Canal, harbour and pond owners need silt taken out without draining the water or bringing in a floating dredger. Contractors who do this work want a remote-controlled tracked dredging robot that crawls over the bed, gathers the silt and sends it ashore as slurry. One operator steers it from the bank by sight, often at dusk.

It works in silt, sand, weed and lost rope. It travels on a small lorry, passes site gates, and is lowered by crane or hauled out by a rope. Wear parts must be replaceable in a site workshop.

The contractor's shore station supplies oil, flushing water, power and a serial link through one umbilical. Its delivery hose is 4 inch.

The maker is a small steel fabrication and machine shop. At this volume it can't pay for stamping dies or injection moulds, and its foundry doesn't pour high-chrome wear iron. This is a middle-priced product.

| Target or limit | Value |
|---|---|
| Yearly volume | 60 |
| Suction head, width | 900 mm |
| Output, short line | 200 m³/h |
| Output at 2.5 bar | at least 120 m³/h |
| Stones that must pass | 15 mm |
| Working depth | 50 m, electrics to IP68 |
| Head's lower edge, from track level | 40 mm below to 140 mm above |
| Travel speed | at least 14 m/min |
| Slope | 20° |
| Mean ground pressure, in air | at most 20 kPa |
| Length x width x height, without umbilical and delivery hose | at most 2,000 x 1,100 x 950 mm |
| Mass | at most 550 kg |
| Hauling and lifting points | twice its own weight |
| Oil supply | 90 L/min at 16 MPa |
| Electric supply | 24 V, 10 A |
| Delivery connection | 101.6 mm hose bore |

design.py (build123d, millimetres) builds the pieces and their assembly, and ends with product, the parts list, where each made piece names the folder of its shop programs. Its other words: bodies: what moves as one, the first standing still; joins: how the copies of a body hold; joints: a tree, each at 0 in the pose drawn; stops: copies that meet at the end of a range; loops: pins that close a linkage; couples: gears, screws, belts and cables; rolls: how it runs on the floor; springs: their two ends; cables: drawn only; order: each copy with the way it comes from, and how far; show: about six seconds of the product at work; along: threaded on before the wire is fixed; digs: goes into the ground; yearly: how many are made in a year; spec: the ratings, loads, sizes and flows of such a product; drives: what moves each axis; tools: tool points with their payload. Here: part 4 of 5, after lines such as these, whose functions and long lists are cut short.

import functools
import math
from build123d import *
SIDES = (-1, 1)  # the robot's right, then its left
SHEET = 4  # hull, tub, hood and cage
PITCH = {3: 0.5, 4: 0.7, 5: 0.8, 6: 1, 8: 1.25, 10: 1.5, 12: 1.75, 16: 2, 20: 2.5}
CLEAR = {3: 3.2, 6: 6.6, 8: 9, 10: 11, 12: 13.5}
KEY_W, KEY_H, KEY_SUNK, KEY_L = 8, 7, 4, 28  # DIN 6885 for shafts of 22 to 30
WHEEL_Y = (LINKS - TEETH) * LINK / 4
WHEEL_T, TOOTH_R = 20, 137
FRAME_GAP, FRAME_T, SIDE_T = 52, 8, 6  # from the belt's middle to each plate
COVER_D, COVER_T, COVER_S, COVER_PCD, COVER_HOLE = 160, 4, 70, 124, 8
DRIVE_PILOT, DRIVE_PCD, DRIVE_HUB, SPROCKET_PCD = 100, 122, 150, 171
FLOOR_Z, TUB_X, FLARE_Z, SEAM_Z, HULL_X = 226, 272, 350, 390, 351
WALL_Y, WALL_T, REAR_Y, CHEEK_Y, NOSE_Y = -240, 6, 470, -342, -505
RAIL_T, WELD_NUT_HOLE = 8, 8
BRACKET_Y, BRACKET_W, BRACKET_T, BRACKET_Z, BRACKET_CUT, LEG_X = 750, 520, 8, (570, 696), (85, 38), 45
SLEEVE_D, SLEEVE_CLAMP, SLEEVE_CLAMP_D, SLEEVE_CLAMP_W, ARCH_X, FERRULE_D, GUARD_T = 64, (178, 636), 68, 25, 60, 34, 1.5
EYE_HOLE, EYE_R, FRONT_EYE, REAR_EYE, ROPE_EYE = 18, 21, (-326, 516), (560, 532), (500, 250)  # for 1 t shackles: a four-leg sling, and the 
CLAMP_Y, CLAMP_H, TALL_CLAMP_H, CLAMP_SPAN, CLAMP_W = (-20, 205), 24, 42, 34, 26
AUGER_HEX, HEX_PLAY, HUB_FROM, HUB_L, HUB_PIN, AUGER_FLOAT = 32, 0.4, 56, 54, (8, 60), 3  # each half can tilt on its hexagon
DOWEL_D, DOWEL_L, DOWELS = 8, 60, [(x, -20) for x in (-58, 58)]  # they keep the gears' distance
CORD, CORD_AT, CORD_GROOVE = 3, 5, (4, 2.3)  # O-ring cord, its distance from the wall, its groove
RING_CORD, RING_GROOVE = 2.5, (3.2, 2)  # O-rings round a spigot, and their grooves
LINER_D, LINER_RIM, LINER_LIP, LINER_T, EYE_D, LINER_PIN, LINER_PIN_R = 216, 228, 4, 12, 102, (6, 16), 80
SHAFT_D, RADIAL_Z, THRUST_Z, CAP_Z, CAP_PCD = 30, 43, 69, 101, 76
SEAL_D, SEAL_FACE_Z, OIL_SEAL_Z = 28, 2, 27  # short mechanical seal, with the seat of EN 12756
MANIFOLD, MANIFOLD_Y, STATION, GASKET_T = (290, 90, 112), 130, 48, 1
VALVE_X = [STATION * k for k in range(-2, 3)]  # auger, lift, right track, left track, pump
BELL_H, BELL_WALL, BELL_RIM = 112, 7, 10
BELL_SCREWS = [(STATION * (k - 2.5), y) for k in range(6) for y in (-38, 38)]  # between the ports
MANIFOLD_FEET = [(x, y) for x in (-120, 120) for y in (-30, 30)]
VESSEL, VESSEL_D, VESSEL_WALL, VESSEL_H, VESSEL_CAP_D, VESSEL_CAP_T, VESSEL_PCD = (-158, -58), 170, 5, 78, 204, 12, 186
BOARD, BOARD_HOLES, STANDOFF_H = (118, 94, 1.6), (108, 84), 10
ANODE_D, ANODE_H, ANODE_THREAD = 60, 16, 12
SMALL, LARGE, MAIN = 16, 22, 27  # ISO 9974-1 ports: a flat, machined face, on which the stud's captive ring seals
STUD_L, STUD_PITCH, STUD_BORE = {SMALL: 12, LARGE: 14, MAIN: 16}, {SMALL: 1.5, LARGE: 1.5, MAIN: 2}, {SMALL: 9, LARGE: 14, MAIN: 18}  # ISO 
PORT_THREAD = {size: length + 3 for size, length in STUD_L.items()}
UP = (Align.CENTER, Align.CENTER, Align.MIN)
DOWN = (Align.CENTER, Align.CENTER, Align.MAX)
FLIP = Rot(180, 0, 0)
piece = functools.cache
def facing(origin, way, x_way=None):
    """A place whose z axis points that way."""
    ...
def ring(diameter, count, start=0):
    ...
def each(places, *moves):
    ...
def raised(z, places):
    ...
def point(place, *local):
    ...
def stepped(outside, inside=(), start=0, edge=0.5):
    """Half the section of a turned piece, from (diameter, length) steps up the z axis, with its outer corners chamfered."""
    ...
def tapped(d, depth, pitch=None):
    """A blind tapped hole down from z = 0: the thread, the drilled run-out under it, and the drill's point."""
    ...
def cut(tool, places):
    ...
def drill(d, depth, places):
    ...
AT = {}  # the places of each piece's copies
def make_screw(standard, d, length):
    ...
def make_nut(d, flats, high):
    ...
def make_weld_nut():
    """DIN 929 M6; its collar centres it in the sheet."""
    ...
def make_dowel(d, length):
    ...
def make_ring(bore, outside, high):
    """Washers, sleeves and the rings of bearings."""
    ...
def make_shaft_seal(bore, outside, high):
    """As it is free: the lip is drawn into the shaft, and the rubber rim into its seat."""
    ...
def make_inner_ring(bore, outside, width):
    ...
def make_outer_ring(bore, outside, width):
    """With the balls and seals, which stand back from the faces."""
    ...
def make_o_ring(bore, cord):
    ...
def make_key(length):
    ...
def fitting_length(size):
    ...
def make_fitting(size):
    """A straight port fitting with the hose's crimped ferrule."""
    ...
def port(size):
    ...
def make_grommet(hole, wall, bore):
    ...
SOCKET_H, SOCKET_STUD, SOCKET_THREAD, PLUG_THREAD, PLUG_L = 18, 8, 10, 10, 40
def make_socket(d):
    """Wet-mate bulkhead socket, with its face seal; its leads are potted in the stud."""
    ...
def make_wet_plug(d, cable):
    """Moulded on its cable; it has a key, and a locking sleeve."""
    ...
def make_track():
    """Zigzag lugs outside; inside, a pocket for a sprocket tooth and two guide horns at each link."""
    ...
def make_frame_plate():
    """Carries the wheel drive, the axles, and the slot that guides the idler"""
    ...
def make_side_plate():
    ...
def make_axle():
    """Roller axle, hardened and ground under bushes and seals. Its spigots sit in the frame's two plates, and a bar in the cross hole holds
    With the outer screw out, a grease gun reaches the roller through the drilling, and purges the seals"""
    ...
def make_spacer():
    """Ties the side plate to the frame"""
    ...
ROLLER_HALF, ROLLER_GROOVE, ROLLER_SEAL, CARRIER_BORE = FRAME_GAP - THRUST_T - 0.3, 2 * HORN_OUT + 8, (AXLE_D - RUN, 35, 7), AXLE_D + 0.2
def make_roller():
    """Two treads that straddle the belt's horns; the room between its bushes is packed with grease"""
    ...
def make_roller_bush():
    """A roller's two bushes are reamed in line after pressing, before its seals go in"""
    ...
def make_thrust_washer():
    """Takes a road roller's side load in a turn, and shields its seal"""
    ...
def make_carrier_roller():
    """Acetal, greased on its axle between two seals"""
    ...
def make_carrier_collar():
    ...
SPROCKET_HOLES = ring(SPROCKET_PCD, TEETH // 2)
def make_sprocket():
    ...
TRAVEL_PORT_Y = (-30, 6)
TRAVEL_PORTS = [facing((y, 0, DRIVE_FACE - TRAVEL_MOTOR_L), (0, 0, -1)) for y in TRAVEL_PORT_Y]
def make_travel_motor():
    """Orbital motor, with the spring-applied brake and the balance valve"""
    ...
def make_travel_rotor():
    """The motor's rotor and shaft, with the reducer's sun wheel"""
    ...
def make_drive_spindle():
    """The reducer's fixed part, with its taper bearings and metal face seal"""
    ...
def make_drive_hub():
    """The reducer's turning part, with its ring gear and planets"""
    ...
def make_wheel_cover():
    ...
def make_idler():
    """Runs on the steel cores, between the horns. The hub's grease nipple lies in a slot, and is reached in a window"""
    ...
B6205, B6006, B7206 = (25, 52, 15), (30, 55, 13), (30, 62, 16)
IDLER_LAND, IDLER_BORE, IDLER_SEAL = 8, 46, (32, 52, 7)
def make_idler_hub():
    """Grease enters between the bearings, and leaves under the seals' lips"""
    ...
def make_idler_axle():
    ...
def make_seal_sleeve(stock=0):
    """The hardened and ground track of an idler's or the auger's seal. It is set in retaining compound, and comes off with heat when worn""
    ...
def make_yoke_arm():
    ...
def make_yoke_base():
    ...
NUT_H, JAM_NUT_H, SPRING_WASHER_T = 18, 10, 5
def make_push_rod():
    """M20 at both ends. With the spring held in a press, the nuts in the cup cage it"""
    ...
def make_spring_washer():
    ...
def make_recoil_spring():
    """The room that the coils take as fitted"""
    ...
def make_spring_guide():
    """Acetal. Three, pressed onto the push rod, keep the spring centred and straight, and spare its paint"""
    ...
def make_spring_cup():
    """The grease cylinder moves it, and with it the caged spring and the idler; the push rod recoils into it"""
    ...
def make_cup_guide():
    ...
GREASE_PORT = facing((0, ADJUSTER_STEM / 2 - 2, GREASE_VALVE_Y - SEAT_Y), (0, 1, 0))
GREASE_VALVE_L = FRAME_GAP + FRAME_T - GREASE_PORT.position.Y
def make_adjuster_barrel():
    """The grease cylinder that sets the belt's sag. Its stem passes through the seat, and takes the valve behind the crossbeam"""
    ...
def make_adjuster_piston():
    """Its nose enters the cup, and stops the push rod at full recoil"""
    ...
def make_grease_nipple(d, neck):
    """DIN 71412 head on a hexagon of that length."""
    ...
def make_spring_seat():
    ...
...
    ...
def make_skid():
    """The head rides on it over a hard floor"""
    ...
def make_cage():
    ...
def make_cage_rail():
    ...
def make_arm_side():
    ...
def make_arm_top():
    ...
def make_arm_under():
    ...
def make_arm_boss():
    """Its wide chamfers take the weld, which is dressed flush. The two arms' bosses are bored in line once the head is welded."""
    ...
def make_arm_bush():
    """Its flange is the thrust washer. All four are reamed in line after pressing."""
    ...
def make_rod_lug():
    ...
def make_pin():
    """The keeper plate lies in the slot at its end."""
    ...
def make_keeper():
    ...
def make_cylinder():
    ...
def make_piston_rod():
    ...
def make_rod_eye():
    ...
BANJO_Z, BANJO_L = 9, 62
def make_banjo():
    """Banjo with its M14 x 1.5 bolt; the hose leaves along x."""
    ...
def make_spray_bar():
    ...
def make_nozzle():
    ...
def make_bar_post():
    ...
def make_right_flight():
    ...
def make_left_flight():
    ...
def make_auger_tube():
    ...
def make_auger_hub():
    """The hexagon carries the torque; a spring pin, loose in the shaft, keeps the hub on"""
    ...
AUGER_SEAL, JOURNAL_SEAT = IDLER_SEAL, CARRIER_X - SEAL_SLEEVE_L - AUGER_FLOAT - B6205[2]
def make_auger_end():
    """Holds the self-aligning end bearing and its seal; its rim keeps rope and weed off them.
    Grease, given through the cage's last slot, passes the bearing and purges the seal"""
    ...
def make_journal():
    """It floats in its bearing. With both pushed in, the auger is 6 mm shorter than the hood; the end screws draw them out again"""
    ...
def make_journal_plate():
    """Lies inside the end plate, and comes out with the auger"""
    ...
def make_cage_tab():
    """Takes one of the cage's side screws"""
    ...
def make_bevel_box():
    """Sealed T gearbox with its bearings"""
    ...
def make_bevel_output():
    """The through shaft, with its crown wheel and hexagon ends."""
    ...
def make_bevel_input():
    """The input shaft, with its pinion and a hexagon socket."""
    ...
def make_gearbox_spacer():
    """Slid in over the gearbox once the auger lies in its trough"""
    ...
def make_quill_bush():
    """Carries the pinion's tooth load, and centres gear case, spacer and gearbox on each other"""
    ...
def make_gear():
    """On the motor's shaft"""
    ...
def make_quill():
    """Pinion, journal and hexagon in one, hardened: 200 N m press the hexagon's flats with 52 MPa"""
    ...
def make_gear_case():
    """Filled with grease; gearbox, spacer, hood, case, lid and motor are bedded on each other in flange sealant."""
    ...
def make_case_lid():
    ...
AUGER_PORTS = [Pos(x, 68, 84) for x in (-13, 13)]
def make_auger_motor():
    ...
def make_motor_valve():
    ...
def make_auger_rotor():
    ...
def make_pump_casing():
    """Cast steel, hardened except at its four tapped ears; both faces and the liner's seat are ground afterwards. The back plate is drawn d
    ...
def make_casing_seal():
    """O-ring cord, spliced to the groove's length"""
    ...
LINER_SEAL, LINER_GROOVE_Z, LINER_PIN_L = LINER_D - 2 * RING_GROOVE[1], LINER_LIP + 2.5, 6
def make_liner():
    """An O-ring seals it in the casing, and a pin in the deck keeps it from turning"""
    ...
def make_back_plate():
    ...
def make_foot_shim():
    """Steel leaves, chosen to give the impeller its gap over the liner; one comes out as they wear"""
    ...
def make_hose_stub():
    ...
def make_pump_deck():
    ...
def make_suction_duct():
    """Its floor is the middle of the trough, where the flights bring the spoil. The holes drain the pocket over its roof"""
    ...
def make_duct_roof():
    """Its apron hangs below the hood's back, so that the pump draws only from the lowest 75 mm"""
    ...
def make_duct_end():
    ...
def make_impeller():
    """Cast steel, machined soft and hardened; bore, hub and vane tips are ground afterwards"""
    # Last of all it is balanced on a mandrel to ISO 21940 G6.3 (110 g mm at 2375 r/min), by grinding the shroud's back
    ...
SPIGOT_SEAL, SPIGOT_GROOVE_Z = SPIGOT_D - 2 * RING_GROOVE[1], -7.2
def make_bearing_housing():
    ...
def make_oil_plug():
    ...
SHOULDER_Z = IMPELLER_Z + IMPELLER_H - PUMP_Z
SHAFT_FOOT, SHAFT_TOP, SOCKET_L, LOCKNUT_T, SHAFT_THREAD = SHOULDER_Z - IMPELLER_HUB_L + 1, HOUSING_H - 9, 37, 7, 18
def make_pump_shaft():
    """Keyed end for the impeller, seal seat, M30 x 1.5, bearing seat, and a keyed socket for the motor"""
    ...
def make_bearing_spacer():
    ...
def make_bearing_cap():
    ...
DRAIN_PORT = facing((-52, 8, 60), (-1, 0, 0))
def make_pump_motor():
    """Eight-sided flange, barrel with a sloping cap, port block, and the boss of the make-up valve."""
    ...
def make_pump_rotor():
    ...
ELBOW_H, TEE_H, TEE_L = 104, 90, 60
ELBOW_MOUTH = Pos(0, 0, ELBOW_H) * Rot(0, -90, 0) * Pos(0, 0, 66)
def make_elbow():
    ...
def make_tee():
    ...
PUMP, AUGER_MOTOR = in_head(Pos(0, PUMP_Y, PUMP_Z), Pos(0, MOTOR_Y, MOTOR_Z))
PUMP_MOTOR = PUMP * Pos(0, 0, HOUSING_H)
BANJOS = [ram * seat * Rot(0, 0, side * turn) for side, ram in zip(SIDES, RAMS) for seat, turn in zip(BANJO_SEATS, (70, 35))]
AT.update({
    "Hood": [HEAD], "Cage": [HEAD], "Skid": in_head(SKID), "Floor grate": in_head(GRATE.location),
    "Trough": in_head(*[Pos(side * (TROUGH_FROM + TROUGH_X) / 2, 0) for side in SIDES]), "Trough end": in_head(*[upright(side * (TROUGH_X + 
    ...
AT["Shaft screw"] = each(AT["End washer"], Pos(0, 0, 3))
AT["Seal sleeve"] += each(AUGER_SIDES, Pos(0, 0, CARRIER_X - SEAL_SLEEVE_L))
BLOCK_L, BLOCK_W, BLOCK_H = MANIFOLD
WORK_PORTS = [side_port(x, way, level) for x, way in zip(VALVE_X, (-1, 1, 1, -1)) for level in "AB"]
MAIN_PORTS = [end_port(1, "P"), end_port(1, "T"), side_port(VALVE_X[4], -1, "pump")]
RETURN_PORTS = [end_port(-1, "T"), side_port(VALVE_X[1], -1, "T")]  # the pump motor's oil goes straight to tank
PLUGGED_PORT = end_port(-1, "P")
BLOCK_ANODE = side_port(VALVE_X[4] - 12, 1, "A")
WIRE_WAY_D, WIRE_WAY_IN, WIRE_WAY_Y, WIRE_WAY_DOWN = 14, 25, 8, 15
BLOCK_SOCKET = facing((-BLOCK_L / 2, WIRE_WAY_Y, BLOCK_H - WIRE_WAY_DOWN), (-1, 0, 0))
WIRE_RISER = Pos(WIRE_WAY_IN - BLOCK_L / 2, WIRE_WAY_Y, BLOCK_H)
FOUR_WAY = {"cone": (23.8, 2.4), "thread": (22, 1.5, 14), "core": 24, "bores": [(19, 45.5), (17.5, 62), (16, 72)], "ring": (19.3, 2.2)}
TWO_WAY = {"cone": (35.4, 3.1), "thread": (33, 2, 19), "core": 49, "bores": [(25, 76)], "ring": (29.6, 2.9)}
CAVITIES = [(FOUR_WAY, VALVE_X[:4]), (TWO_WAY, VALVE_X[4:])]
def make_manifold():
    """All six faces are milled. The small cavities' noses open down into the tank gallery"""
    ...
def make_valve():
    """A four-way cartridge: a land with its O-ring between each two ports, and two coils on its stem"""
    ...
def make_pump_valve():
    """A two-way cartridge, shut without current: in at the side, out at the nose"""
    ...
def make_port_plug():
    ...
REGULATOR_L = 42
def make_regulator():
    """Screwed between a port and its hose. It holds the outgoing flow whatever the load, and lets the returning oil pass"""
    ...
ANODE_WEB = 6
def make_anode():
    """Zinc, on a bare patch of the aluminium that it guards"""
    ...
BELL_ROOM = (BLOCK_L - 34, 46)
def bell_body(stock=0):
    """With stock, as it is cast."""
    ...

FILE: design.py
@piece
def make_valve_bell():
    """Keeps the coils dry. It has no opening and no lead, and lifts off the wired block"""
    with BuildPart() as bell:
        add(bell_body())
        drill(CLEAR[6], BELL_RIM, [Pos(x, y, BELL_RIM) for x, y in BELL_SCREWS])
    return bell.part


@piece
def make_bell_gasket():
    with BuildPart() as gasket:
        with BuildSketch():
            RectangleRounded(BLOCK_L, BLOCK_W, 8)
            RectangleRounded(*BELL_ROOM, 12, mode=Mode.SUBTRACT)
            with Locations(*BELL_SCREWS):
                Circle(CLEAR[6] / 2, mode=Mode.SUBTRACT)
        extrude(amount=GASKET_T)
    return gasket.part


LOAD_VALVE_PORTS = [facing((side * 38, y, 19), (side, 0, 0)) for side in SIDES for y in (-26, 2)]
LOAD_VALVE_BACK = [feed * FLIP for feed in LOAD_VALVE_FEEDS]


@piece
def make_load_valve():
    """Counterbalance valve: it holds the head, and shares the oil between the two cylinders."""
    with BuildPart() as valve:
        with Locations((0, -4, 0)):
            Box(76, 72, 34, align=UP)
        chamfer(valve.edges().group_by(Axis.Z)[-1], 3)
        with Locations(facing((0, -40, 17), (0, -1, 0))):
            Cylinder(13, 40, align=UP)
        cut(port(SMALL), LOAD_VALVE_PORTS + LOAD_VALVE_BACK)
        drill(8, 14, [hole * FLIP for hole in LOAD_VALVE_HOLES])
    return valve.part


VESSEL_BORE, SPIGOT_H = VESSEL_D - 2 * VESSEL_WALL, 12
GROOVE_D = VESSEL_BORE - 4.8
TIE_HOLES, FOOT_SCREWS = ring(VESSEL_PCD, 4, 45), ring(VESSEL_PCD, 4)
POSTS_ON_CAP = [Pos(x * BOARD_HOLES[0] / 2, y * BOARD_HOLES[1] / 2) for x in SIDES for y in SIDES]
LAMP_SOCKETS, MAIN_SOCKETS = [Pos(x, -30) for x in (-45, -15, 15, 45)], [Pos(x, 30) for x in (-25, 25)]
SOCKETS, LID_ANODE = {12: LAMP_SOCKETS, 16: MAIN_SOCKETS}, Pos(0, 70)


def cap_section():
    return stepped([(VESSEL_CAP_D, VESSEL_CAP_T), (VESSEL_BORE - 0.15, 4), (GROOVE_D, 4), (VESSEL_BORE - 0.15, SPIGOT_H - 8)], start=-VESSEL_CAP_T)


@piece
def make_vessel_base():
    with BuildPart() as cap:
        revolve(cap_section(), Axis.Z)
        drill(8, VESSEL_CAP_T, TIE_HOLES + FOOT_SCREWS)
        cut(tapped(3, 8), raised(SPIGOT_H, POSTS_ON_CAP))
    return cap.part

@piece
def make_vessel_lid():
    with BuildPart() as cap:
        revolve(cap_section(), Axis.Z)
        drill(CLEAR[8], VESSEL_CAP_T, TIE_HOLES)
        for d, places in SOCKETS.items():
            tops = [FLIP * place for place in raised(VESSEL_CAP_T, places)]
            cut(tapped(d, SOCKET_THREAD, 1.5), tops)
            drill(d - 4, VESSEL_CAP_T + SPIGOT_H, tops)
        cut(tapped(8, ANODE_THREAD), [FLIP * Pos(0, 0, VESSEL_CAP_T) * LID_ANODE])
    return cap.part


@piece
def make_vessel_tube():
    with BuildPart() as tube:
        revolve(stepped([(VESSEL_D, VESSEL_H)], [(VESSEL_BORE, VESSEL_H)], edge=1), Axis.Z)
    return tube.part


@piece
def make_standoff():
    with BuildPart() as standoff:
        with BuildSketch():
            RegularPolygon(2.75, 6, major_radius=False)
        extrude(amount=STANDOFF_H)
        Cylinder(1.5, 6, align=DOWN)
        drill(3, 7, [Pos(0, 0, STANDOFF_H)])
    return standoff.part


@piece
def make_driver_board():
    with BuildPart() as board:
        with BuildSketch():
            RectangleRounded(*BOARD[:2], 3)
            with Locations(*POSTS_ON_CAP):
                Circle(CLEAR[3] / 2, mode=Mode.SUBTRACT)
        extrude(amount=BOARD[2])
    return board.part


VESSEL_FOOT = Pos(*VESSEL, FLOOR_Z + VESSEL_CAP_T)
VESSEL_TOP = VESSEL_FOOT * Pos(0, 0, VESSEL_H + VESSEL_CAP_T)
BELL = BLOCK * Pos(0, 0, BLOCK_H + GASKET_T)
DRIVER = VESSEL_FOOT * Pos(0, 0, SPIGOT_H + STANDOFF_H)
REGULATORS = each([BLOCK], *WORK_PORTS)
ANODES = [BLOCK * BLOCK_ANODE, VESSEL_TOP * LID_ANODE]
AT.update({
    "Manifold": [BLOCK], "Valve": [BLOCK * Pos(VALVE_X[k], 0, BLOCK_H) for k in (0, 2, 3)], "Lift valve": [BLOCK * Pos(VALVE_X[1], 0, BLOCK_H)], "Pump valve": [BLOCK * Pos(VALVE_X[4], 0, BLOCK_H)],
    **{name: [BLOCK * Pos(x, 0, BLOCK_H - sizes["cone"][1] / 2) for x in stations] for name, (sizes, stations) in zip(("Valve seal", "Pump valve seal"), CAVITIES)},
    "Auger regulator": REGULATORS[:2], "Lift regulator": REGULATORS[2:4], "Track regulator": REGULATORS[4:],
    "Port plug": [BLOCK * PLUGGED_PORT], "Anode": ANODES, "Anode screw": each(ANODES, Pos(0, 0, ANODE_WEB)),
    "Bell gasket": [BLOCK * Pos(0, 0, BLOCK_H)], "Valve bell": [BELL], "Bell screw": [BELL * Pos(x, y, BELL_RIM) for x, y in BELL_SCREWS],
    "Floor screw": [BLOCK * Pos(x, y, -SHEET) * FLIP for x, y in MANIFOLD_FEET] + each([VESSEL_FOOT * FLIP], *raised(VESSEL_CAP_T + SHEET, FOOT_SCREWS)),
    "Load valve": [LOAD_VALVE], "Load valve screw": each([LOAD_VALVE], *[hole * FLIP * Pos(0, 0, WALL_T) for hole in LOAD_VALVE_HOLES]),
    "Block fitting": each(REGULATORS, Pos(0, 0, REGULATOR_L)), "Large block fitting": each([BLOCK], *RETURN_PORTS), "Supply fitting": each([BLOCK], *MAIN_PORTS),
    "Travel fitting": each(REAR_WHEELS, *TRAVEL_PORTS), "Auger fitting": each([AUGER_MOTOR], *AUGER_PORTS),
    "Lift fitting": each([LOAD_VALVE], *LOAD_VALVE_PORTS, *LOAD_VALVE_BACK), "Drain fitting": [PUMP_MOTOR * DRAIN_PORT],
    "Vessel base": [VESSEL_FOOT], "Vessel tube": [VESSEL_FOOT], "Vessel lid": [VESSEL_TOP * Pos(0, 0, -VESSEL_CAP_T) * FLIP],
    "Vessel seal": each([VESSEL_FOOT], Pos(0, 0, SPIGOT_H / 2), Pos(0, 0, VESSEL_H - SPIGOT_H / 2)),
    "Tie screw": each([VESSEL_TOP], *TIE_HOLES),
    "Lamp socket": each([VESSEL_TOP], *LAMP_SOCKETS), "Main socket": each([VESSEL_TOP], *MAIN_SOCKETS) + [BLOCK * BLOCK_SOCKET],
    "Standoff": each([VESSEL_FOOT], *raised(SPIGOT_H, POSTS_ON_CAP)), "Driver board": [DRIVER], "Board screw": each([DRIVER], *raised(BOARD[2], POSTS_ON_CAP)),
})
AT.update({f"{kind} plug": each(AT[f"{kind} socket"], Pos(0, 0, SOCKET_H)) for kind in ("Lamp", "Main")})


# ---------------------------------------------------------------- hoses and cables

def run(d, corners, bodies="frame", radius=None, finish="black rubber"):
    """A hose or cable through corners, each rounded to its bend radius. bodies: what carries it, or a name for each corner."""
    corners, radius = [Vector(c) for c in corners], radius or 3.4 * d
    bodies = [bodies] * len(corners) if isinstance(bodies, str) else bodies
    ways = [(b - a).normalized() for a, b in zip(corners, corners[1:])]
    through = [(bodies[0], corners[0], ways[0])]
    for body, corner, a, b in zip(bodies[1:], corners[1:], ways, ways[1:]):
        turn = math.radians(a.get_angle(b))
        if turn < 0.01:
            continue
        back = radius * math.tan(turn / 2)
        middle = corner + (b - a).normalized() * (radius / math.cos(turn / 2) - radius)
        through += [(body, corner - a * back, a), (body, middle, (a + b).normalized()), (body, corner + b * back, b)]
    through.append((bodies[-1], corners[-1], ways[-1]))
    kept = [stop for stop, after in zip(through, through[1:]) if (after[1] - stop[1]).dot(stop[2]) > d / 5 or stop is through[0]] + through[-1:]
    return {"d": d, "finish": finish, "through": [[body, [round(v, 2) for v in at], [round(v, 4) for v in way]] for body, at, way in kept]}


def tip(name, number, length):
    """Where a hose leaves that fitting: the place, and a corner on its axis for each further length."""
    place = AT[name][number - 1]
    return lambda *more: [point(place, 0, 0, length + step) for step in (0, *more)]


def fitted(name, number, *more):
    size = {"Large block fitting": LARGE, "Supply fitting": MAIN}.get(name, SMALL)
    return tip(name, number, fitting_length(size))(*more)


def through(place, before, after):
    """Corners on the axis of a hole: on the side that it faces, then behind it."""
    return [point(place, 0, 0, before), point(place, 0, 0, -after)]


def mouth(place, *more):
    return [point(place, 0, 0, step) for step in (0, *more)]


def carried(*counts):
    return [body for body, count in zip(counts[::2], counts[1::2]) for _ in range(count)]


def in_sleeve(up, forward, *more):
    """Where a line leaves the umbilical's sleeve."""
    return mouth(SLEEVE * Pos(up, forward, SLEEVE_CLAMP_W / 2), *more)


def plugged(kind, number, *more):
    return tip(f"{kind} plug", number, PLUG_L - PLUG_THREAD)(*more)


TEE_MOUTHS = [AT["Tee"][0] * facing((side * TEE_L, 0, TEE_H), (side, 0, 0)) for side in SIDES]
BANJO_MOUTHS = each(BANJOS, facing((BANJO_L, 0, BANJO_Z), (1, 0, 0)))
UMBILICAL, UMBILICAL_BEND = in_sleeve(0, 0, -110) + [(-415, 760, 295), (-550, 925, SLEEVE_D / 2), (-780, 900, SLEEVE_D / 2)], 200
ROPE_D, ROPE_X, ROPE_ON_FLOOR = 8, -LEG_X - RAIL_T / 2, (720, 900)
ARCH_D, ARCH_BEND = 30, 92
ARCHES = [in_sleeve(0, side * ARCH_D / 2, lead) + [crest] + mouth(union * UNION_MOUTH, rise)[::-1]
          for side, union, lead, crest, rise in zip(SIDES, UNIONS, (84, 188), ((-64, 704, 765), (50, 695, 812)), (90, 112))]
# Each guard: its hose's corners from the end that holds it, their bend, its bore, its length and its pitch
GUARDS = {f"{name} hose guard": ([point(union * UNION_MOUTH, 0, 0, -24)] + corners[-2::-1], ARCH_BEND, FERRULE_D - 0.2, length, 15)
          for name, union, corners, length in zip(("Right", "Left"), UNIONS, ARCHES, (330, 390))}
GUARDS["Umbilical guard"] = ([point(SLEEVE, 0, 0, 4)] + UMBILICAL[1:], UMBILICAL_BEND, SLEEVE_CLAMP_D - 2 * GUARD_T, 374, 17)


@piece
def make_guard(name):
    """A spiral of plastic band, wound onto a hose where it can chafe. Its first turns spring shut on the ferrule, or lie in the clamp."""
    corners, bend, bore, length, pitch = GUARDS[name]
    with BuildLine() as line:
        FilletPolyline(*corners, radius=bend)
    hose, steps, sideways, stations = line.wire(), 12, Vector(0, 1, 0), []
    section = [(bore / 2, -0.35 * pitch), (bore / 2 + GUARD_T, -0.3 * pitch), (bore / 2 + GUARD_T, 0.3 * pitch), (bore / 2, 0.35 * pitch)]
    for k in range(length // pitch * steps + 1):
        share = pitch * k / steps / hose.length
        along = hose % share
        sideways = (sideways - along * sideways.dot(along)).normalized()
        outward = sideways.rotate(Axis((0, 0, 0), along), 360 * k / steps)
        stations.append([hose @ share + outward * r + along * z for r, z in section])
    rails = [Edge.make_spline(list(points), parameters=list(range(len(stations)))) for points in zip(*stations)]
    faces = [Face.make_surface_from_curves(a, b) for a, b in zip(rails, rails[1:] + rails[:1])]
    with BuildPart() as guard:
        add(Solid(Shell(faces + [Face(Wire.make_polygon(stations[k])) for k in (0, -1)])).fix())
    return guard.part


AT.update({name: [Pos()] for name in GUARDS})
TO_BOARD = (VESSEL_TOP.position - DRIVER.position).Z - BOARD[2]

# Oil: 16 MPa, 90 L/min from the shore station, in bores of 18 mm and more (6 m/s), and 16 mm to the pump's motor. At work the pump takes 76 L/min, the auger 10 and the tracks 4.
# Lines and valve lose 2.1 MPa, which leaves 13.9 at that motor; its oil goes straight to tank. Regulators keep the other drives' speeds apart from their loads.
# Five cartridge valves: two tracks, lift, auger, pump. Centred valves close the track brakes.
# 24 V rail: shore supply 10 A, by the umbilical's cable to the driver board, behind its 10 A fuse; five coils at once take 3 A, the four lamps 3 A.
# 5 V rail: the board's regulator, 50 mA, for its controller and its RS-485 link to the shore.
# Nine valve coils, 0.6 A each: one MOSFET each (a tenth is spare) and a 4 A fuse for five, by the cable to the manifold. Lamps, 0.75 A each: one MOSFET, 1.5 A fuse and cable each.
# Every cable ends in a wet-mate plug under the hatch, so vessel and bell stay shut when hull, lamp or umbilical come off. The delivery hoses go on the two stubs at the site.
# Leak probe: two bare pads at the board's edge. Stop buttons: on the transmitter and on the shore cabinet; either drops the oil pump and the 24 V rail.
CABLES = [
    # Umbilical: pressure, return, drain and water hoses and cable in one sleeve, to the shore station
    run(SLEEVE_D, UMBILICAL, radius=UMBILICAL_BEND),
    # The steel strain rope goes straight astern from its shackle, and touches nothing else on the robot. It is seized to the sleeve 3 m on, with 4 m of hose between, which hangs slack in a haul
    run(ROPE_D, [(ROPE_X, *ROPE_EYE)] + [(ROPE_X, y, ROPE_D / 2) for y in ROPE_ON_FLOOR], radius=150),
    # Pressure and return, up to the unions and on to the manifold
    *[run(ARCH_D, corners, radius=ARCH_BEND) for corners in ARCHES],
    run(28, tip("Union", 1, -54)(-64) + [(-101, 366, 447), (-95, 435, 391)] + fitted("Supply fitting", 1, 79)[::-1], radius=85),
    run(28, tip("Union", 2, -54)(-60) + [(60, 348, 440), (40, 430, 365)] + fitted("Supply fitting", 2, 85)[::-1], radius=85),
    # Flushing water; each hose to the head is 398 long, and needs 377 with the head down
    run(20, in_sleeve(20.5, 0, 50) + [(-65, 610, 685)] + tip("Pipe end", 5, 38)(70)[::-1], radius=61),
    *[run(24, tip("Pipe end", k + 1, 38)(75) + [(side * 425, -412, 425)] + tip("Pipe end", k + 3, 38)(90)[::-1], carried("frame", 2, "lift", 3), 74) for k, side in enumerate(SIDES)],
    # Pump motor. The two returns are 305 and 310 long, and need 283 and 233
    # The pressure hose's loop is 510 long, and wide enough to bend on over three diameters with the head up
    run(24, mouth(AT["Elbow"][0] * ELBOW_MOUTH, 155) + [(-120, -140, 654)] + mouth(BROW_UNION * BROW_MOUTH, 70)[::-1], carried("lift", 2, "frame", 3), 90),
    run(24, tip("Brow union", 1, -54)(-80) + [(200, 220, 420)] + fitted("Supply fitting", 3, 84)[::-1]),
    run(20, mouth(TEE_MOUTHS[0], 22) + [(-368, -520, 545)] + through(RETURN_GROMMETS[0], 25, 85) + [(-60, -155, 430), (0, -135, 345)] + fitted("Large block fitting", 1, 70)[::-1], carried("lift", 3, "frame", 6), 61),
    run(20, mouth(TEE_MOUTHS[1], 52) + [(290, -464, 550)] + through(RETURN_GROMMETS[1], 32, 145) + [(185, 75, 355)] + fitted("Large block fitting", 2, 85)[::-1], carried("lift", 3, "frame", 5), 61),
    run(10, fitted("Drain fitting", 1, 62) + [(-142, -340, 520)] + through(WALL_GROMMETS[0], 45, 60) + [(-140, 330, 480)] + through(REAR_GROMMETS[1], 60, 40)[::-1] + [(-100, 690, 500)]
        + in_sleeve(-24, -7, 44)[::-1], carried("lift", 3, "frame", 8), 32),
    # Auger motor, clear of the delivery hoses
    *[run(14, fitted("Auger fitting", k, 35) + [crest] + through(WALL_GROMMETS[k], 70, 75) + [drop] + fitted("Block fitting", 3 - k, 72)[::-1], carried("lift", 3, "frame", 5), 45)
      for k, crest, drop in ((1, (85, -480, 555), (200, 28, 425)), (2, (105, -475, 545), (206, 14, 375)))],
    # Lift: manifold to the counterbalance valve, and from it to both ends of both cylinders
    *[run(14, fitted("Lift fitting", 4 + k, lead) + [drop] + fitted("Block fitting", 2 + k, reach)[::-1]) for k, lead, drop, reach in ((1, 70, (-200, 82, 435), 75), (2, 110, (-176, 82, 415), 50))],
    *[run(13, mouth(BANJO_MOUTHS[2 * k + n], 40) + [(side * x, y, z)] + fitted("Lift fitting", 2 * k + n + 1, lead)[::-1], carried(f"{name} cylinder", 2, "frame", 3), 40)
      for k, (side, name) in enumerate(zip(SIDES, ("right", "left"))) for n, (x, y, z, lead) in enumerate(((165, -370, 486, 45), (190, -410, 540, 55)))],
    # Travel motors
    *[run(14, fitted("Travel fitting", 2 * k + n + 1, 140 - x) + [(side * x, WHEEL_Y + TRAVEL_PORT_Y[n], z), (side * 235, 340 + 20 * n, z)] + fitted("Block fitting", 5 + 2 * k + n, 108)[::-1], radius=45)
      for k, side in enumerate(SIDES) for n, (x, z) in enumerate(((82, 278), (56, 328)))],
    # Power and RS-485 from the shore; coils; lamps
    run(10, plugged("Main", 1, 100) + through(REAR_GROMMETS[0], 60, 60)[::-1] + [(-109, 675, 525)] + in_sleeve(-24, 7, 42)[::-1], radius=32),
    run(10, plugged("Main", 2, 40) + [(-40, -100, 416)] + plugged("Main", 3, 37)[::-1], radius=32),
    *[run(6, plugged("Lamp", number, rise) + over + through(grommet, 52, 30)[::-1] + [point(lamp, x, y, z) for x, y, z in ((0, 60, -76), (-4, 60, -118), (-8, 12, -118), (-8, 12, -60))], radius=19)
      for number, rise, over, grommet, lamp in zip((1, 4), (60, 130), ([], [(195, -95, 520)]), LAMP_GROMMETS, FRONT_LAMPS)],
    *[run(6, plugged("Lamp", number, rise) + through(grommet, 24, 30)[::-1] + [point(lamp, 15, -30, -42)], radius=19)
      for number, rise, grommet, lamp in zip((2, 3), (160, 175), LAMP_GROMMETS[2:], REAR_LAMPS)],
    # The sockets' potted leads: each to its keyed plug on the board, straight under it, and from the manifold's socket to a keyed plug on each coil
    *[run(d, mouth(socket * Pos(0, 0, -SOCKET_STUD), SOCKET_STUD - TO_BOARD)) for d, sockets in ((4, AT["Lamp socket"]), (7, AT["Main socket"][:2])) for socket in sockets],
    *[run(2.5, [point(BLOCK * WIRE_RISER, x, y, z) for x, z in ((SOCKET_STUD - WIRE_WAY_IN, layer - WIRE_WAY_DOWN), (-layer, layer - WIRE_WAY_DOWN))]
          + [point(BELL, x, WIRE_WAY_Y + y, z) for x, z in ((WIRE_RISER.position.X - layer, 98 + layer), (to, 98 + layer), (to, top))], radius=7.7)
      for to, (layer, y), top in zip(VALVE_X, ((-1.5, -1.5), (-1.5, 1.5), (1.5, -3), (1.5, 0), (1.5, 3)), (80, 80, 80, 80, 59))],
]

if __name__ == "__main__":
    assembly = Compound(children=[
        *[at * make_track() for at in AT["Track"]],  # Track
        *[at * make_frame_plate() for at in AT["Frame plate"]],  # Frame plate
        *[at * make_side_plate() for at in AT["Side plate"]],  # Side plate
        *[at * make_axle() for at in AT["Axle"]],  # Axle
        *[at * make_spacer() for at in AT["Spacer"]],  # Spacer
        *[at * make_screw("ISO7380", 10, 20) for at in AT["Axle bolt"]],  # Axle bolt
        *[at * make_screw("ISO7380", 10, 20) for at in AT["Side plate screw"]],  # Side plate screw
        *[at * make_roller() for at in AT["Roller"]],  # Roller
        *[at * make_roller_bush() for at in AT["Roller bush"]],  # Roller bush
        *[at * make_shaft_seal(*ROLLER_SEAL) for at in AT["Roller seal"]],  # Roller seal
        *[at * make_thrust_washer() for at in AT["Thrust washer"]],  # Thrust washer
        *[at * make_carrier_roller() for at in AT["Carrier roller"]],  # Carrier roller
        *[at * make_shaft_seal(*ROLLER_SEAL) for at in AT["Carrier seal"]],  # Carrier seal
        *[at * make_carrier_collar() for at in AT["Carrier collar"]],  # Carrier collar
        *[at * make_screw("ISO7380", 10, 20) for at in AT["Carrier bolt"]],  # Carrier bolt
        *[at * make_travel_motor() for at in AT["Travel motor"]],  # Travel motor
        *[at * make_travel_rotor() for at in AT["Travel rotor"]],  # Travel rotor
        *[at * make_drive_spindle() for at in AT["Drive spindle"]],  # Drive spindle
        *[at * make_drive_hub() for at in AT["Drive hub"]],  # Drive hub
        *[at * make_sprocket() for at in AT["Sprocket"]],  # Sprocket
        *[at * make_screw("ISO4762", 10, 20) for at in AT["Drive bolt"]],  # Drive bolt
        *[at * make_screw("ISO4762", 10, 35) for at in AT["Sprocket screw"]],  # Sprocket screw
        *[at * make_wheel_cover() for at in AT["Wheel cover"]],  # Wheel cover
        *[at * make_screw("ISO7380", 8, 16) for at in AT["Cover screw"]],  # Cover screw
        *[at * make_idler() for at in AT["Idler"]],  # Idler
        *[at * make_idler_hub() for at in AT["Idler hub"]],  # Idler hub
        *[at * make_idler_axle() for at in AT["Idler axle"]],  # Idler axle
        *[at * make_grease_nipple(6, 28) for at in AT["Idler nipple"]],  # Idler nipple
        *[at * make_screw("ISO4762", 8, 30) for at in AT["Idler screw"]],  # Idler screw
        *[at * make_inner_ring(*B6205) for at in AT["Idler inner ring"]],  # Idler inner ring
        *[at * make_outer_ring(*B6205) for at in AT["Idler outer ring"]],  # Idler outer ring
        *[at * make_seal_sleeve() for at in AT["Seal sleeve"]],  # Seal sleeve
        *[at * make_shaft_seal(*IDLER_SEAL) for at in AT["Idler seal"]],  # Idler seal
        *[at * make_yoke_arm() for at in AT["Yoke arm"]],  # Yoke arm
        *[at * make_yoke_base() for at in AT["Yoke base"]],  # Yoke base
        *[at * make_push_rod() for at in AT["Push rod"]],  # Push rod
        *[at * make_nut(20, 30, NUT_H) for at in AT["Tension nut"]],  # Tension nut
        *[at * make_nut(20, 30, JAM_NUT_H) for at in AT["Jam nut"]],  # Jam nut
        *[at * make_spring_washer() for at in AT["Spring washer"]],  # Spring washer
        *[at * make_recoil_spring() for at in AT["Recoil spring"]],  # Recoil spring
        *[at * make_spring_guide() for at in AT["Spring guide"]],  # Spring guide
        *[at * make_spring_cup() for at in AT["Spring cup"]],  # Spring cup
        *[at * make_cup_guide() for at in AT["Cup guide"]],  # Cup guide
        *[at * make_adjuster_barrel() for at in AT["Adjuster barrel"]],  # Adjuster barrel
        *[at * make_adjuster_piston() for at in AT["Adjuster piston"]],  # Adjuster piston
        *[at * make_grease_nipple(10, GREASE_VALVE_L) for at in AT["Grease valve"]],  # Grease valve
        *[at * make_spring_seat() for at in AT["Spring seat"]],  # Spring seat
        *[at * make_seat_rib() for at in AT["Seat rib"]],  # Seat rib
        *[at * make_slide_pad() for at in AT["Slide pad"]],  # Slide pad
        *[at * make_slider() for at in AT["Slider"]],  # Slider
        *[at * make_screw("ISO4762", 12, 50) for at in AT["Slider bolt"]],  # Slider bolt
        *[at * make_cover_hub() for at in AT["Cover hub"]],  # Cover hub
        *[at * make_screw("ISO4762", 12, 35) for at in AT["Yoke screw"]],  # Yoke screw
        *[at * make_crossbeam() for at in AT["Crossbeam"]],  # Crossbeam
        *[at * make_drive_brace() for at in AT["Drive brace"]],  # Drive brace
        *[at * make_frame_rib() for at in AT["Frame rib"]],  # Frame rib
        *[at * make_tub() for at in AT["Tub"]],  # Tub
        *[at * make_front_wall() for at in AT["Front wall"]],  # Front wall
        *[at * make_rear_wall() for at in AT["Rear wall"]],  # Rear wall
        *[at * make_side_rail() for at in AT["Side rail"]],  # Side rail
        *[at * make_rear_rib() for at in AT["Rear rib"]],  # Rear rib
        *[at * make_nose_rib() for at in AT["Nose rib"]],  # Nose rib
        *[at * make_inner_cheek() for at in AT["Inner cheek"]],  # Inner cheek
        *[at * make_outer_cheek() for at in AT["Outer cheek"]],  # Outer cheek
        *[at * make_arm_lug() for at in AT["Arm lug"]],  # Arm lug
        *[at * make_bracket_leg() for at in AT["Bracket leg"]],  # Bracket leg
        *[at * make_hose_bracket() for at in AT["Hose bracket"]],  # Hose bracket
        *[at * make_sleeve_clamp() for at in AT["Sleeve clamp"]],  # Sleeve clamp
        *[at * make_screw("ISO7380", 10, 16) for at in AT["Sleeve screw"]],  # Sleeve screw
        *[at * make_right_hull_side() for at in AT["Right hull side"]],  # Right hull side
        *[at * make_left_hull_side() for at in AT["Left hull side"]],  # Left hull side
        *[at * make_hull_roof() for at in AT["Hull roof"]],  # Hull roof
        *[at * make_cheek_top() for at in AT["Cheek top"]],  # Cheek top
        *[at * make_screw("ISO4762", 8, 12) for at in AT["Hull screw"]],  # Hull screw
        *[at * make_lid() for at in AT["Lid"]],  # Lid
        *[at * make_screw("ISO7380", 6, 12) for at in AT["Lid screw"]],  # Lid screw
        *[at * make_weld_nut() for at in AT["Roof nut"]],  # Roof nut
        *[at * make_weld_nut() for at in AT["Shoulder nut"]],  # Shoulder nut
        *[at * make_union(UNION_SWEEP) for at in AT["Union"]],  # Union
        *[at * make_union(BROW_SWEEP) for at in AT["Brow union"]],  # Brow union
        *[at * make_nut(30, 38, 8) for at in AT["Union nut"]],  # Union nut
        *[at * make_grommet(LARGE_HOLE, WALL_T, 22) for at in AT["Return grommet"]],  # Return grommet
        *[at * make_grommet(LAMP_HOLE, SHEET, 7) for at in AT["Lamp grommet"]],  # Lamp grommet
        *[at * make_grommet(SMALL_HOLE, WALL_T, 16) for at in AT["Wall grommet"]],  # Wall grommet
        *[at * make_grommet(SMALL_HOLE, SHEET, 16) for at in AT["Floor grommet"]],  # Floor grommet
        *[at * make_front_lamp() for at in AT["Front lamp"]],  # Front lamp
        *[at * make_lamp_face() for at in AT["Front lamp face"]],  # Front lamp face
        *[at * make_lamp_lens() for at in AT["Front lamp lens"]],  # Front lamp lens
        *[at * make_rear_lamp() for at in AT["Rear lamp"]],  # Rear lamp
        *[at * make_lamp_face() for at in AT["Rear lamp face"]],  # Rear lamp face
        *[at * make_screw("ISO4762", 8, 12) for at in AT["Lamp screw"]],  # Lamp screw
        *[at * make_flushing_pipe() for at in AT["Flushing pipe"]],  # Flushing pipe
        *[at * make_inlet_nipple() for at in AT["Inlet nipple"]],  # Inlet nipple
        *[at * make_clamp_base(TALL_CLAMP_H) for at in AT["Tall clamp base"]],  # Tall clamp base
        *[at * make_screw("ISO4762", 6, 60) for at in AT["Tall clamp screw"]],  # Tall clamp screw
        *[at * make_transmitter() for at in AT["Transmitter"]],  # Transmitter
        *[at * make_transmitter_panel() for at in AT["Transmitter panel"]],  # Transmitter panel
        *[at * make_transmitter_handle() for at in AT["Transmitter handle"]],  # Transmitter handle
        *[at * make_transmitter_bar() for at in AT["Transmitter bar"]],  # Transmitter bar
        *[at * make_transmitter_strap() for at in AT["Transmitter strap"]],  # Transmitter strap
        *[at * make_hood() for at in AT["Hood"]],  # Hood
        *[at * make_trough() for at in AT["Trough"]],  # Trough
        *[at * make_trough_end() for at in AT["Trough end"]],  # Trough end
        *[at * make_floor_strip() for at in AT["Floor strip"]],  # Floor strip
        *[at * make_skid() for at in AT["Skid"]],  # Skid
        *[at * make_floor_grate() for at in AT["Floor grate"]],  # Floor grate
        *[at * make_cage() for at in AT["Cage"]],  # Cage
        *[at * make_end_plate() for at in AT["End plate"]],  # End plate
        *[at * make_cage_rail() for at in AT["Cage rail"]],  # Cage rail
        *[at * make_screw("ISO7380", 8, 12) for at in AT["Cage screw"]],  # Cage screw
        *[at * make_arm_side() for at in AT["Arm side"]],  # Arm side
        *[at * make_arm_top() for at in AT["Arm top"]],  # Arm top
        *[at * make_arm_under() for at in AT["Arm under"]],  # Arm under
        *[at * make_arm_boss() for at in AT["Arm boss"]],  # Arm boss
        *[at * make_arm_bush() for at in AT["Arm bush"]],  # Arm bush
        *[at * make_rod_lug() for at in AT["Rod lug"]],  # Rod lug
        *[at * make_pin() for at in AT["Pin"]],  # Pin
        *[at * make_keeper() for at in AT["Keeper"]],  # Keeper
        *[at * make_screw("ISO4762", 6, 12) for at in AT["Keeper screw"]],  # Keeper screw
        *[at * make_cylinder() for at in AT["Cylinder"]],  # Cylinder
        *[at * make_piston_rod() for at in AT["Piston rod"]],  # Piston rod
        *[at * make_rod_eye() for at in AT["Rod eye"]],  # Rod eye
        *[at * make_banjo() for at in AT["Banjo"]],  # Banjo
        *[at * make_grease_nipple(8, 14) for at in AT["Bleed screw"]],  # Bleed screw
        *[at * make_spray_bar() for at in AT["Spray bar"]],  # Spray bar
        *[at * make_nozzle() for at in AT["Nozzle"]],  # Nozzle
        *[at * make_bar_post() for at in AT["Bar post"]],  # Bar post
        *[at * make_pipe_end() for at in AT["Pipe end"]],  # Pipe end
        *[at * make_clamp_base(CLAMP_H) for at in AT["Clamp base"]],  # Clamp base
        *[at * make_clamp_cap() for at in AT["Clamp cap"]],  # Clamp cap
        *[at * make_clamp_base(CLAMP_H) for at in AT["End clamp base"]],  # End clamp base
        *[at * make_clamp_cap() for at in AT["End clamp cap"]],  # End clamp cap
        *[at * make_screw("ISO4762", 6, 40) for at in AT["Clamp screw"]],  # Clamp screw
        *[at * make_right_flight() for at in AT["Right flight"]],  # Right flight
        *[at * make_left_flight() for at in AT["Left flight"]],  # Left flight
        *[at * make_auger_tube() for at in AT["Auger tube"]],  # Auger tube
        *[at * make_auger_hub() for at in AT["Auger hub"]],  # Auger hub
        *[at * make_dowel(*HUB_PIN) for at in AT["Hub pin"]],  # Hub pin
        *[at * make_auger_end() for at in AT["Auger end"]],  # Auger end
        *[at * make_journal() for at in AT["Journal"]],  # Journal
        *[at * make_inner_ring(*B6205) for at in AT["Auger inner ring"]],  # Auger inner ring
        *[at * make_outer_ring(*B6205) for at in AT["Auger outer ring"]],  # Auger outer ring
        *[at * make_shaft_seal(*AUGER_SEAL) for at in AT["Auger seal"]],  # Auger seal
        *[at * make_grease_nipple(6, 4) for at in AT["Auger nipple"]],  # Auger nipple
        *[at * make_journal_plate() for at in AT["Journal plate"]],  # Journal plate
        *[at * make_cage_tab() for at in AT["Cage tab"]],  # Cage tab
        *[at * make_screw("ISO7380", 8, 16) for at in AT["End screw"]],  # End screw
        *[at * make_bevel_box() for at in AT["Bevel box"]],  # Bevel box
        *[at * make_bevel_output() for at in AT["Bevel output"]],  # Bevel output
        *[at * make_bevel_input() for at in AT["Bevel input"]],  # Bevel input
        *[at * make_gearbox_spacer() for at in AT["Gearbox spacer"]],  # Gearbox spacer
        *[at * make_quill_bush() for at in AT["Quill bush"]],  # Quill bush
        *[at * make_quill() for at in AT["Quill"]],  # Quill
        *[at * make_key(KEY_L) for at in AT["Key"]],  # Key
        *[at * make_gear() for at in AT["Gear"]],  # Gear
        *[at * make_screw("ISO4026", 6, 8) for at in AT["Gear screw"]],  # Gear screw

        *[at * make_dowel(DOWEL_D, DOWEL_L) for at in AT["Dowel"]],  # Dowel
        *[at * make_ring(8.4, 32, 3) for at in AT["End washer"]],  # End washer
        *[at * make_gear_case() for at in AT["Gear case"]],  # Gear case
        *[at * make_case_lid() for at in AT["Case lid"]],  # Case lid
        *[at * make_screw("ISO4762", 8, 110) for at in AT["Case screw"]],  # Case screw
        *[at * make_screw("ISO7380", 6, 20) for at in AT["Case lid screw"]],  # Case lid screw
        *[at * make_auger_motor() for at in AT["Auger motor"]],  # Auger motor
        *[at * make_motor_valve() for at in AT["Motor valve"]],  # Motor valve
        *[at * make_auger_rotor() for at in AT["Auger rotor"]],  # Auger rotor
        *[at * make_screw("ISO10642", 10, 20) for at in AT["Auger motor screw"]],  # Auger motor screw
        *[at * make_pump_deck() for at in AT["Pump deck"]],  # Pump deck
        *[at * make_suction_duct() for at in AT["Suction duct"]],  # Suction duct
        *[at * make_duct_roof() for at in AT["Duct roof"]],  # Duct roof
        *[at * make_duct_end() for at in AT["Duct end"]],  # Duct end
        *[at * make_pump_casing() for at in AT["Pump casing"]],  # Pump casing
        *[at * make_liner() for at in AT["Liner"]],  # Liner
        *[at * make_o_ring(LINER_SEAL, RING_CORD) for at in AT["Liner seal"]],  # Liner seal
        *[at * make_dowel(*LINER_PIN) for at in AT["Liner pin"]],  # Liner pin
        *[at * make_casing_seal() for at in AT["Casing seal"]],  # Casing seal
        *[at * make_back_plate() for at in AT["Back plate"]],  # Back plate
        *[at * make_hose_stub() for at in AT["Hose stub"]],  # Hose stub
        *[at * make_screw("ISO4762", 8, 100) for at in AT["Casing screw"]],  # Casing screw
        *[at * make_screw("ISO4762", 8, 20) for at in AT["Ear screw"]],  # Ear screw
        *[at * make_impeller() for at in AT["Impeller"]],  # Impeller
        *[at * make_bearing_housing() for at in AT["Bearing housing"]],  # Bearing housing
        *[at * make_pump_shaft() for at in AT["Pump shaft"]],  # Pump shaft
        *[at * make_foot_shim() for at in AT["Foot shim"]],  # Foot shim
        *[at * make_o_ring(SPIGOT_SEAL, RING_CORD) for at in AT["Spigot seal"]],  # Spigot seal
        *[at * make_oil_plug() for at in AT["Oil plug"]],  # Oil plug
        *[at * make_grease_nipple(6, 4) for at in AT["Grease nipple"]],  # Grease nipple
        *[at * make_screw("ISO4762", 8, 25) for at in AT["Housing screw"]],  # Housing screw
        *[at * make_ring(SEAL_D + 2, 38, 8) for at in AT["Seal seat"]],  # Seal seat
        *[at * make_ring(38, 43.8, 8) for at in AT["Seal cup"]],  # Seal cup
        *[at * make_shaft_seal(SEAL_D, 40, 7) for at in AT["Oil seal"]],  # Oil seal
        *[at * make_ring(SEAL_D + 5, 42, SEAL_FACE_Z - SHOULDER_Z) for at in AT["Seal head"]],  # Seal head
        *[at * make_ring(SEAL_D - 0.8, SEAL_D + 5, SEAL_FACE_Z - SHOULDER_Z) for at in AT["Seal bellows"]],  # Seal bellows
        *[at * make_ring(SHAFT_D, 45, LOCKNUT_T) for at in AT["Locknut"]],  # Locknut
        *[at * make_inner_ring(*B6006) for at in AT["Radial inner ring"]],  # Radial inner ring
        *[at * make_outer_ring(*B6006) for at in AT["Radial outer ring"]],  # Radial outer ring
        *[at * make_bearing_spacer() for at in AT["Bearing spacer"]],  # Bearing spacer
        *[at * make_inner_ring(*B7206) for at in AT["Thrust inner ring"]],  # Thrust inner ring
        *[at * make_outer_ring(*B7206) for at in AT["Thrust outer ring"]],  # Thrust outer ring
        *[at * make_bearing_cap() for at in AT["Bearing cap"]],  # Bearing cap
        *[at * make_screw("ISO4762", 6, 12) for at in AT["Cap screw"]],  # Cap screw
        *[at * make_pump_motor() for at in AT["Pump motor"]],  # Pump motor
        *[at * make_pump_rotor() for at in AT["Pump rotor"]],  # Pump rotor
        *[at * make_o_ring(SPIGOT_SEAL, RING_CORD) for at in AT["Motor seal"]],  # Motor seal
        *[at * make_screw("ISO4762", 10, 25) for at in AT["Pump motor screw"]],  # Pump motor screw
        *[at * make_elbow() for at in AT["Elbow"]],  # Elbow
        *[at * make_tee() for at in AT["Tee"]],  # Tee
        *[at * make_screw("ISO7380", 8, 16) for at in AT["Shaft screw"]],  # Shaft screw
        *[at * make_manifold() for at in AT["Manifold"]],  # Manifold
        *[at * make_valve() for at in AT["Valve"]],  # Valve
        *[at * make_valve() for at in AT["Lift valve"]],  # Lift valve
        *[at * make_pump_valve() for at in AT["Pump valve"]],  # Pump valve
        *[at * make_o_ring(*FOUR_WAY["ring"]) for at in AT["Valve seal"]],  # Valve seal
        *[at * make_o_ring(*TWO_WAY["ring"]) for at in AT["Pump valve seal"]],  # Pump valve seal
        *[at * make_regulator() for at in AT["Auger regulator"]],  # Auger regulator
        *[at * make_regulator() for at in AT["Lift regulator"]],  # Lift regulator
        *[at * make_regulator() for at in AT["Track regulator"]],  # Track regulator
        *[at * make_port_plug() for at in AT["Port plug"]],  # Port plug
        *[at * make_anode() for at in AT["Anode"]],  # Anode
        *[at * make_screw("ISO4762", 8, 16) for at in AT["Anode screw"]],  # Anode screw
        *[at * make_bell_gasket() for at in AT["Bell gasket"]],  # Bell gasket
        *[at * make_valve_bell() for at in AT["Valve bell"]],  # Valve bell
        *[at * make_screw("ISO4762", 6, 20) for at in AT["Bell screw"]],  # Bell screw
        *[at * make_screw("ISO4762", 8, 16) for at in AT["Floor screw"]],  # Floor screw
        *[at * make_load_valve() for at in AT["Load valve"]],  # Load valve
        *[at * make_screw("ISO4762", 8, 16) for at in AT["Load valve screw"]],  # Load valve screw
        *[at * make_fitting(SMALL) for at in AT["Block fitting"]],  # Block fitting
        *[at * make_fitting(LARGE) for at in AT["Large block fitting"]],  # Large block fitting
        *[at * make_fitting(SMALL) for at in AT["Travel fitting"]],  # Travel fitting
        *[at * make_fitting(SMALL) for at in AT["Auger fitting"]],  # Auger fitting
        *[at * make_fitting(SMALL) for at in AT["Lift fitting"]],  # Lift fitting
        *[at * make_fitting(MAIN) for at in AT["Supply fitting"]],  # Supply fitting
        *[at * make_fitting(SMALL) for at in AT["Drain fitting"]],  # Drain fitting
        *[at * make_vessel_base() for at in AT["Vessel base"]],  # Vessel base
        *[at * make_vessel_tube() for at in AT["Vessel tube"]],  # Vessel tube
        *[at * make_vessel_lid() for at in AT["Vessel lid"]],  # Vessel lid
        *[at * make_o_ring(GROOVE_D, CORD) for at in AT["Vessel seal"]],  # Vessel seal
        *[at * make_screw("ISO4762", 8, 100) for at in AT["Tie screw"]],  # Tie screw
        *[at * make_socket(12) for at in AT["Lamp socket"]],  # Lamp socket
        *[at * make_wet_plug(12, 6) for at in AT["Lamp plug"]],  # Lamp plug
        *[at * make_socket(16) for at in AT["Main socket"]],  # Main socket
        *[at * make_wet_plug(16, 10) for at in AT["Main plug"]],  # Main plug
        *[at * make_standoff() for at in AT["Standoff"]],  # Standoff
        *[at * make_driver_board() for at in AT["Driver board"]],  # Driver board
        *[at * make_screw("ISO4762", 3, 6) for at in AT["Board screw"]],  # Board screw
        *[at * make_guard("Right hose guard") for at in AT["Right hose guard"]],  # Right hose guard
        *[at * make_guard("Left hose guard") for at in AT["Left hose guard"]],  # Left hose guard
        *[at * make_guard("Umbilical guard") for at in AT["Umbilical guard"]],  # Umbilical guard
    ])

GREEN, YELLOW, BLACK, BLUE = "#80c81e paint", "#e2c012 paint", "#26272a paint", "#4f9fd2 paint"
S235, S355, STAINLESS, ALUMINIUM, BRONZE, IRON = "mild steel S235", "structural steel S355", "stainless steel 304", "aluminium 6061-T6", "phosphor bronze", "cast iron"
C45, ALLOY, WEAR_STEEL = "steel C45", "alloy steel 42CrMo4", "wear steel 450 HB"

MADE = [
    (S355, BLACK, ["Frame plate", "Spring seat", "Seat rib", "Cup guide", "Drive brace", "Frame rib", "Yoke arm", "Yoke base", "Idler", "Idler hub"]),
    (S355, GREEN, ["Side plate", "Crossbeam", "Front wall", "Inner cheek", "Outer cheek", "Arm lug", "Arm side", "Arm top", "Arm under", "Arm boss", "Rod lug", "Pump deck",
                   "Rear wall", "Bracket leg", "Hose bracket", "Rear rib"]),
    (S235, GREEN, ["Tub", "Side rail", "Nose rib", "Right hull side", "Left hull side", "Hull roof", "Cheek top", "Lid", "Hood", "Cage", "End plate",
                   "Cage rail", "Bar post", "Journal plate", "Cage tab", "Trough end", "Floor strip", "Suction duct", "Duct roof", "Duct end", "Case lid", "Keeper"]),
    (S355, "#24401a paint", ["Auger tube", "Auger hub", "Auger end", "Right flight", "Left flight"]),
    (WEAR_STEEL, GREEN, ["Trough", "Skid", "Floor grate"]),
    (WEAR_STEEL, YELLOW, ["Back plate"]),
    (S235, "#44464a paint", ["Wheel cover"]),
    (S235, "zinc steel", ["Bearing cap", "Spring washer"]),
    (WEAR_STEEL, BLACK, ["Sprocket", "Liner"]),
    (C45, BLACK, ["Roller"]),
    (C45, "blackened steel", ["Bearing spacer"]),
    (ALLOY, "blackened steel", ["Gear", "Quill", "Impeller"]),
    (STAINLESS, "stainless steel", ["Spacer", "Carrier collar", "Idler axle", "Push rod", "Spring cup", "Pin", "Journal", "Flushing pipe", "Inlet nipple", "Spray bar", "Nozzle", "Hose stub", "Pump shaft", "Foot shim"]),
    ("stainless steel 420", "stainless steel", ["Axle", "Seal sleeve"]),
    ("spring steel", BLACK, ["Recoil spring"]),
    (BRONZE, "bronze", ["Roller bush", "Thrust washer", "Arm bush", "Quill bush", "Slider", "Slide pad"]),
    (ALUMINIUM, "aluminium", ["Manifold", "Vessel base", "Vessel lid", "Vessel tube"]),
    (ALUMINIUM, BLACK, ["Cover hub"]),
    (ALUMINIUM, GREEN, ["Gear case", "Gearbox spacer"]),
    ("aluminium A356", BLACK, ["Valve bell"]),
    (IRON, YELLOW, ["Bearing housing"]),
    (ALLOY, YELLOW, ["Pump casing"]),
    ("acetal (POM)", "black plastic", ["Carrier roller", "Spring guide"]),
    ("rubber NBR", "black rubber", ["Bell gasket"]),
    ("FR4", "green plastic", ["Driver board"]),
]


def thread(place, d, length, pitch=None, male=False):
    """A thread that runs down from a place."""
    return {"male": male, "d": d, "pitch": pitch or PITCH[d], "from": list(place.position), "to": list(point(place, 0, 0, -length))}


def holes(places, d, length, pitch=None):
    return [thread(place, d, length, pitch) for place in places]


def stud(d, length=None, pitch=None):
    return [thread(Pos(), d, length or STUD_L[d], pitch or STUD_PITCH.get(d, 1.5), True)]


def ports(places, size):
    return holes(places, size, PORT_THREAD[size], STUD_PITCH[size])


def bought(name, finish, grams=None, threads=None, material=None):
    return {key: value for key, value in (("bought", name), ("finish", finish), ("grams", grams), ("threads", threads), ("material", material)) if value}


TRAVEL_DRIVE = "hydraulic wheel drive: orbital motor 100 ml/r, relief valves 8 MPa, brake, planetary reducer 1:5"
BEVEL_BOX = "sealed bevel gearbox 1:2, 450 N m, hexagon through shaft 32 mm"
AUGER_DRIVE = "hydraulic orbital motor 100 ml/r, cross-port relief valves 14 MPa, square flange, keyed shaft 25 mm"
PUMP_DRIVE = "hydraulic piston motor 32 ml/r, 16 MPa, with make-up check valve"
RAM = "hydraulic cylinder 40/25 x 46, 16 MPa"
ADJUSTER = "track adjuster grease cylinder 35 x 40, 25 MPa"
RADIO = "radio transmitter with two joysticks and stop button"
FRONT_LIGHT, REAR_LIGHT = "underwater LED lamp 24 V 18 W, with stand", "underwater LED spot lamp 24 V 18 W, with stand"
WET_MATES = [("Lamp", 12, "2 poles"), ("Main", 16, "up to 12 poles")]
MECHANICAL_SEAL, STEEL = "mechanical seal 28 mm, silicon carbide", "zinc steel"
BOUGHT = {
    "Track": bought("rubber track belt 180 x 60 x 43, steel cores", "#2c2d2c rubber", 21000, material="rubber"),
    "Travel motor": bought(TRAVEL_DRIVE, BLACK, 5600, ports(TRAVEL_PORTS, SMALL)),
    "Travel rotor": bought(TRAVEL_DRIVE, "steel", 1000),
    "Drive spindle": bought(TRAVEL_DRIVE, BLACK, 5000, holes([Pos(0, 0, -FRAME_GAP) * hole * FLIP for hole in ring(DRIVE_PCD, 6)], 10, 17)),
    "Drive hub": bought(TRAVEL_DRIVE, BLACK, 8400, holes(raised(-WHEEL_T / 2, SPROCKET_HOLES), 10, 14) + holes(raised(COVER_S, ring(COVER_PCD, 6, 30)), 8, 14)),
    **{name: bought("shaft seal 20 x 35 x 7, triple lip for mud", "black rubber", 8, material="rubber NBR") for name in ("Roller seal", "Carrier seal")},
    "Adjuster barrel": bought(ADJUSTER, BLACK, 770, holes([GREASE_PORT], 10, 8, 1)), "Adjuster piston": bought(ADJUSTER, "chrome", 720),
    "Grease valve": bought("track adjuster fill and release valve M10 x 1, stainless", "stainless steel", 60, stud(10, 6, 1)),
    **{name: bought("shaft seal 32 x 52 x 7, triple lip for mud", "black rubber", 15, material="rubber NBR") for name in ("Idler seal", "Auger seal")},
    "Oil seal": bought("shaft seal 28 x 40 x 7", "black rubber", 9, material="rubber NBR"),
    "Seal seat": bought(MECHANICAL_SEAL, "dark grey plastic", 25), "Seal head": bought(MECHANICAL_SEAL, "stainless steel", 50),
    "Seal cup": bought(MECHANICAL_SEAL, "black rubber", 4, material="rubber NBR"), "Seal bellows": bought(MECHANICAL_SEAL, "black rubber", 8, material="rubber NBR"),
    "Idler inner ring": {"bought": "BEARING 6205"}, "Idler outer ring": {"bought": "BEARING 6205"},
    "Auger inner ring": bought("self-aligning ball bearing 1205", "steel", 50), "Auger outer ring": bought("self-aligning ball bearing 1205", "steel", 90),
    "Radial inner ring": bought("ball bearing 6006-2RS", "steel", 40), "Radial outer ring": bought("ball bearing 6006-2RS", "steel", 80),
    "Thrust inner ring": bought("angular contact ball bearing 7206", "steel", 65), "Thrust outer ring": bought("angular contact ball bearing 7206", "steel", 135),
    "Locknut": bought("locknut KM6, M30 x 1.5", "steel", 43, holes([Pos(0, 0, LOCKNUT_T)], SHAFT_D, LOCKNUT_T, 1.5)),
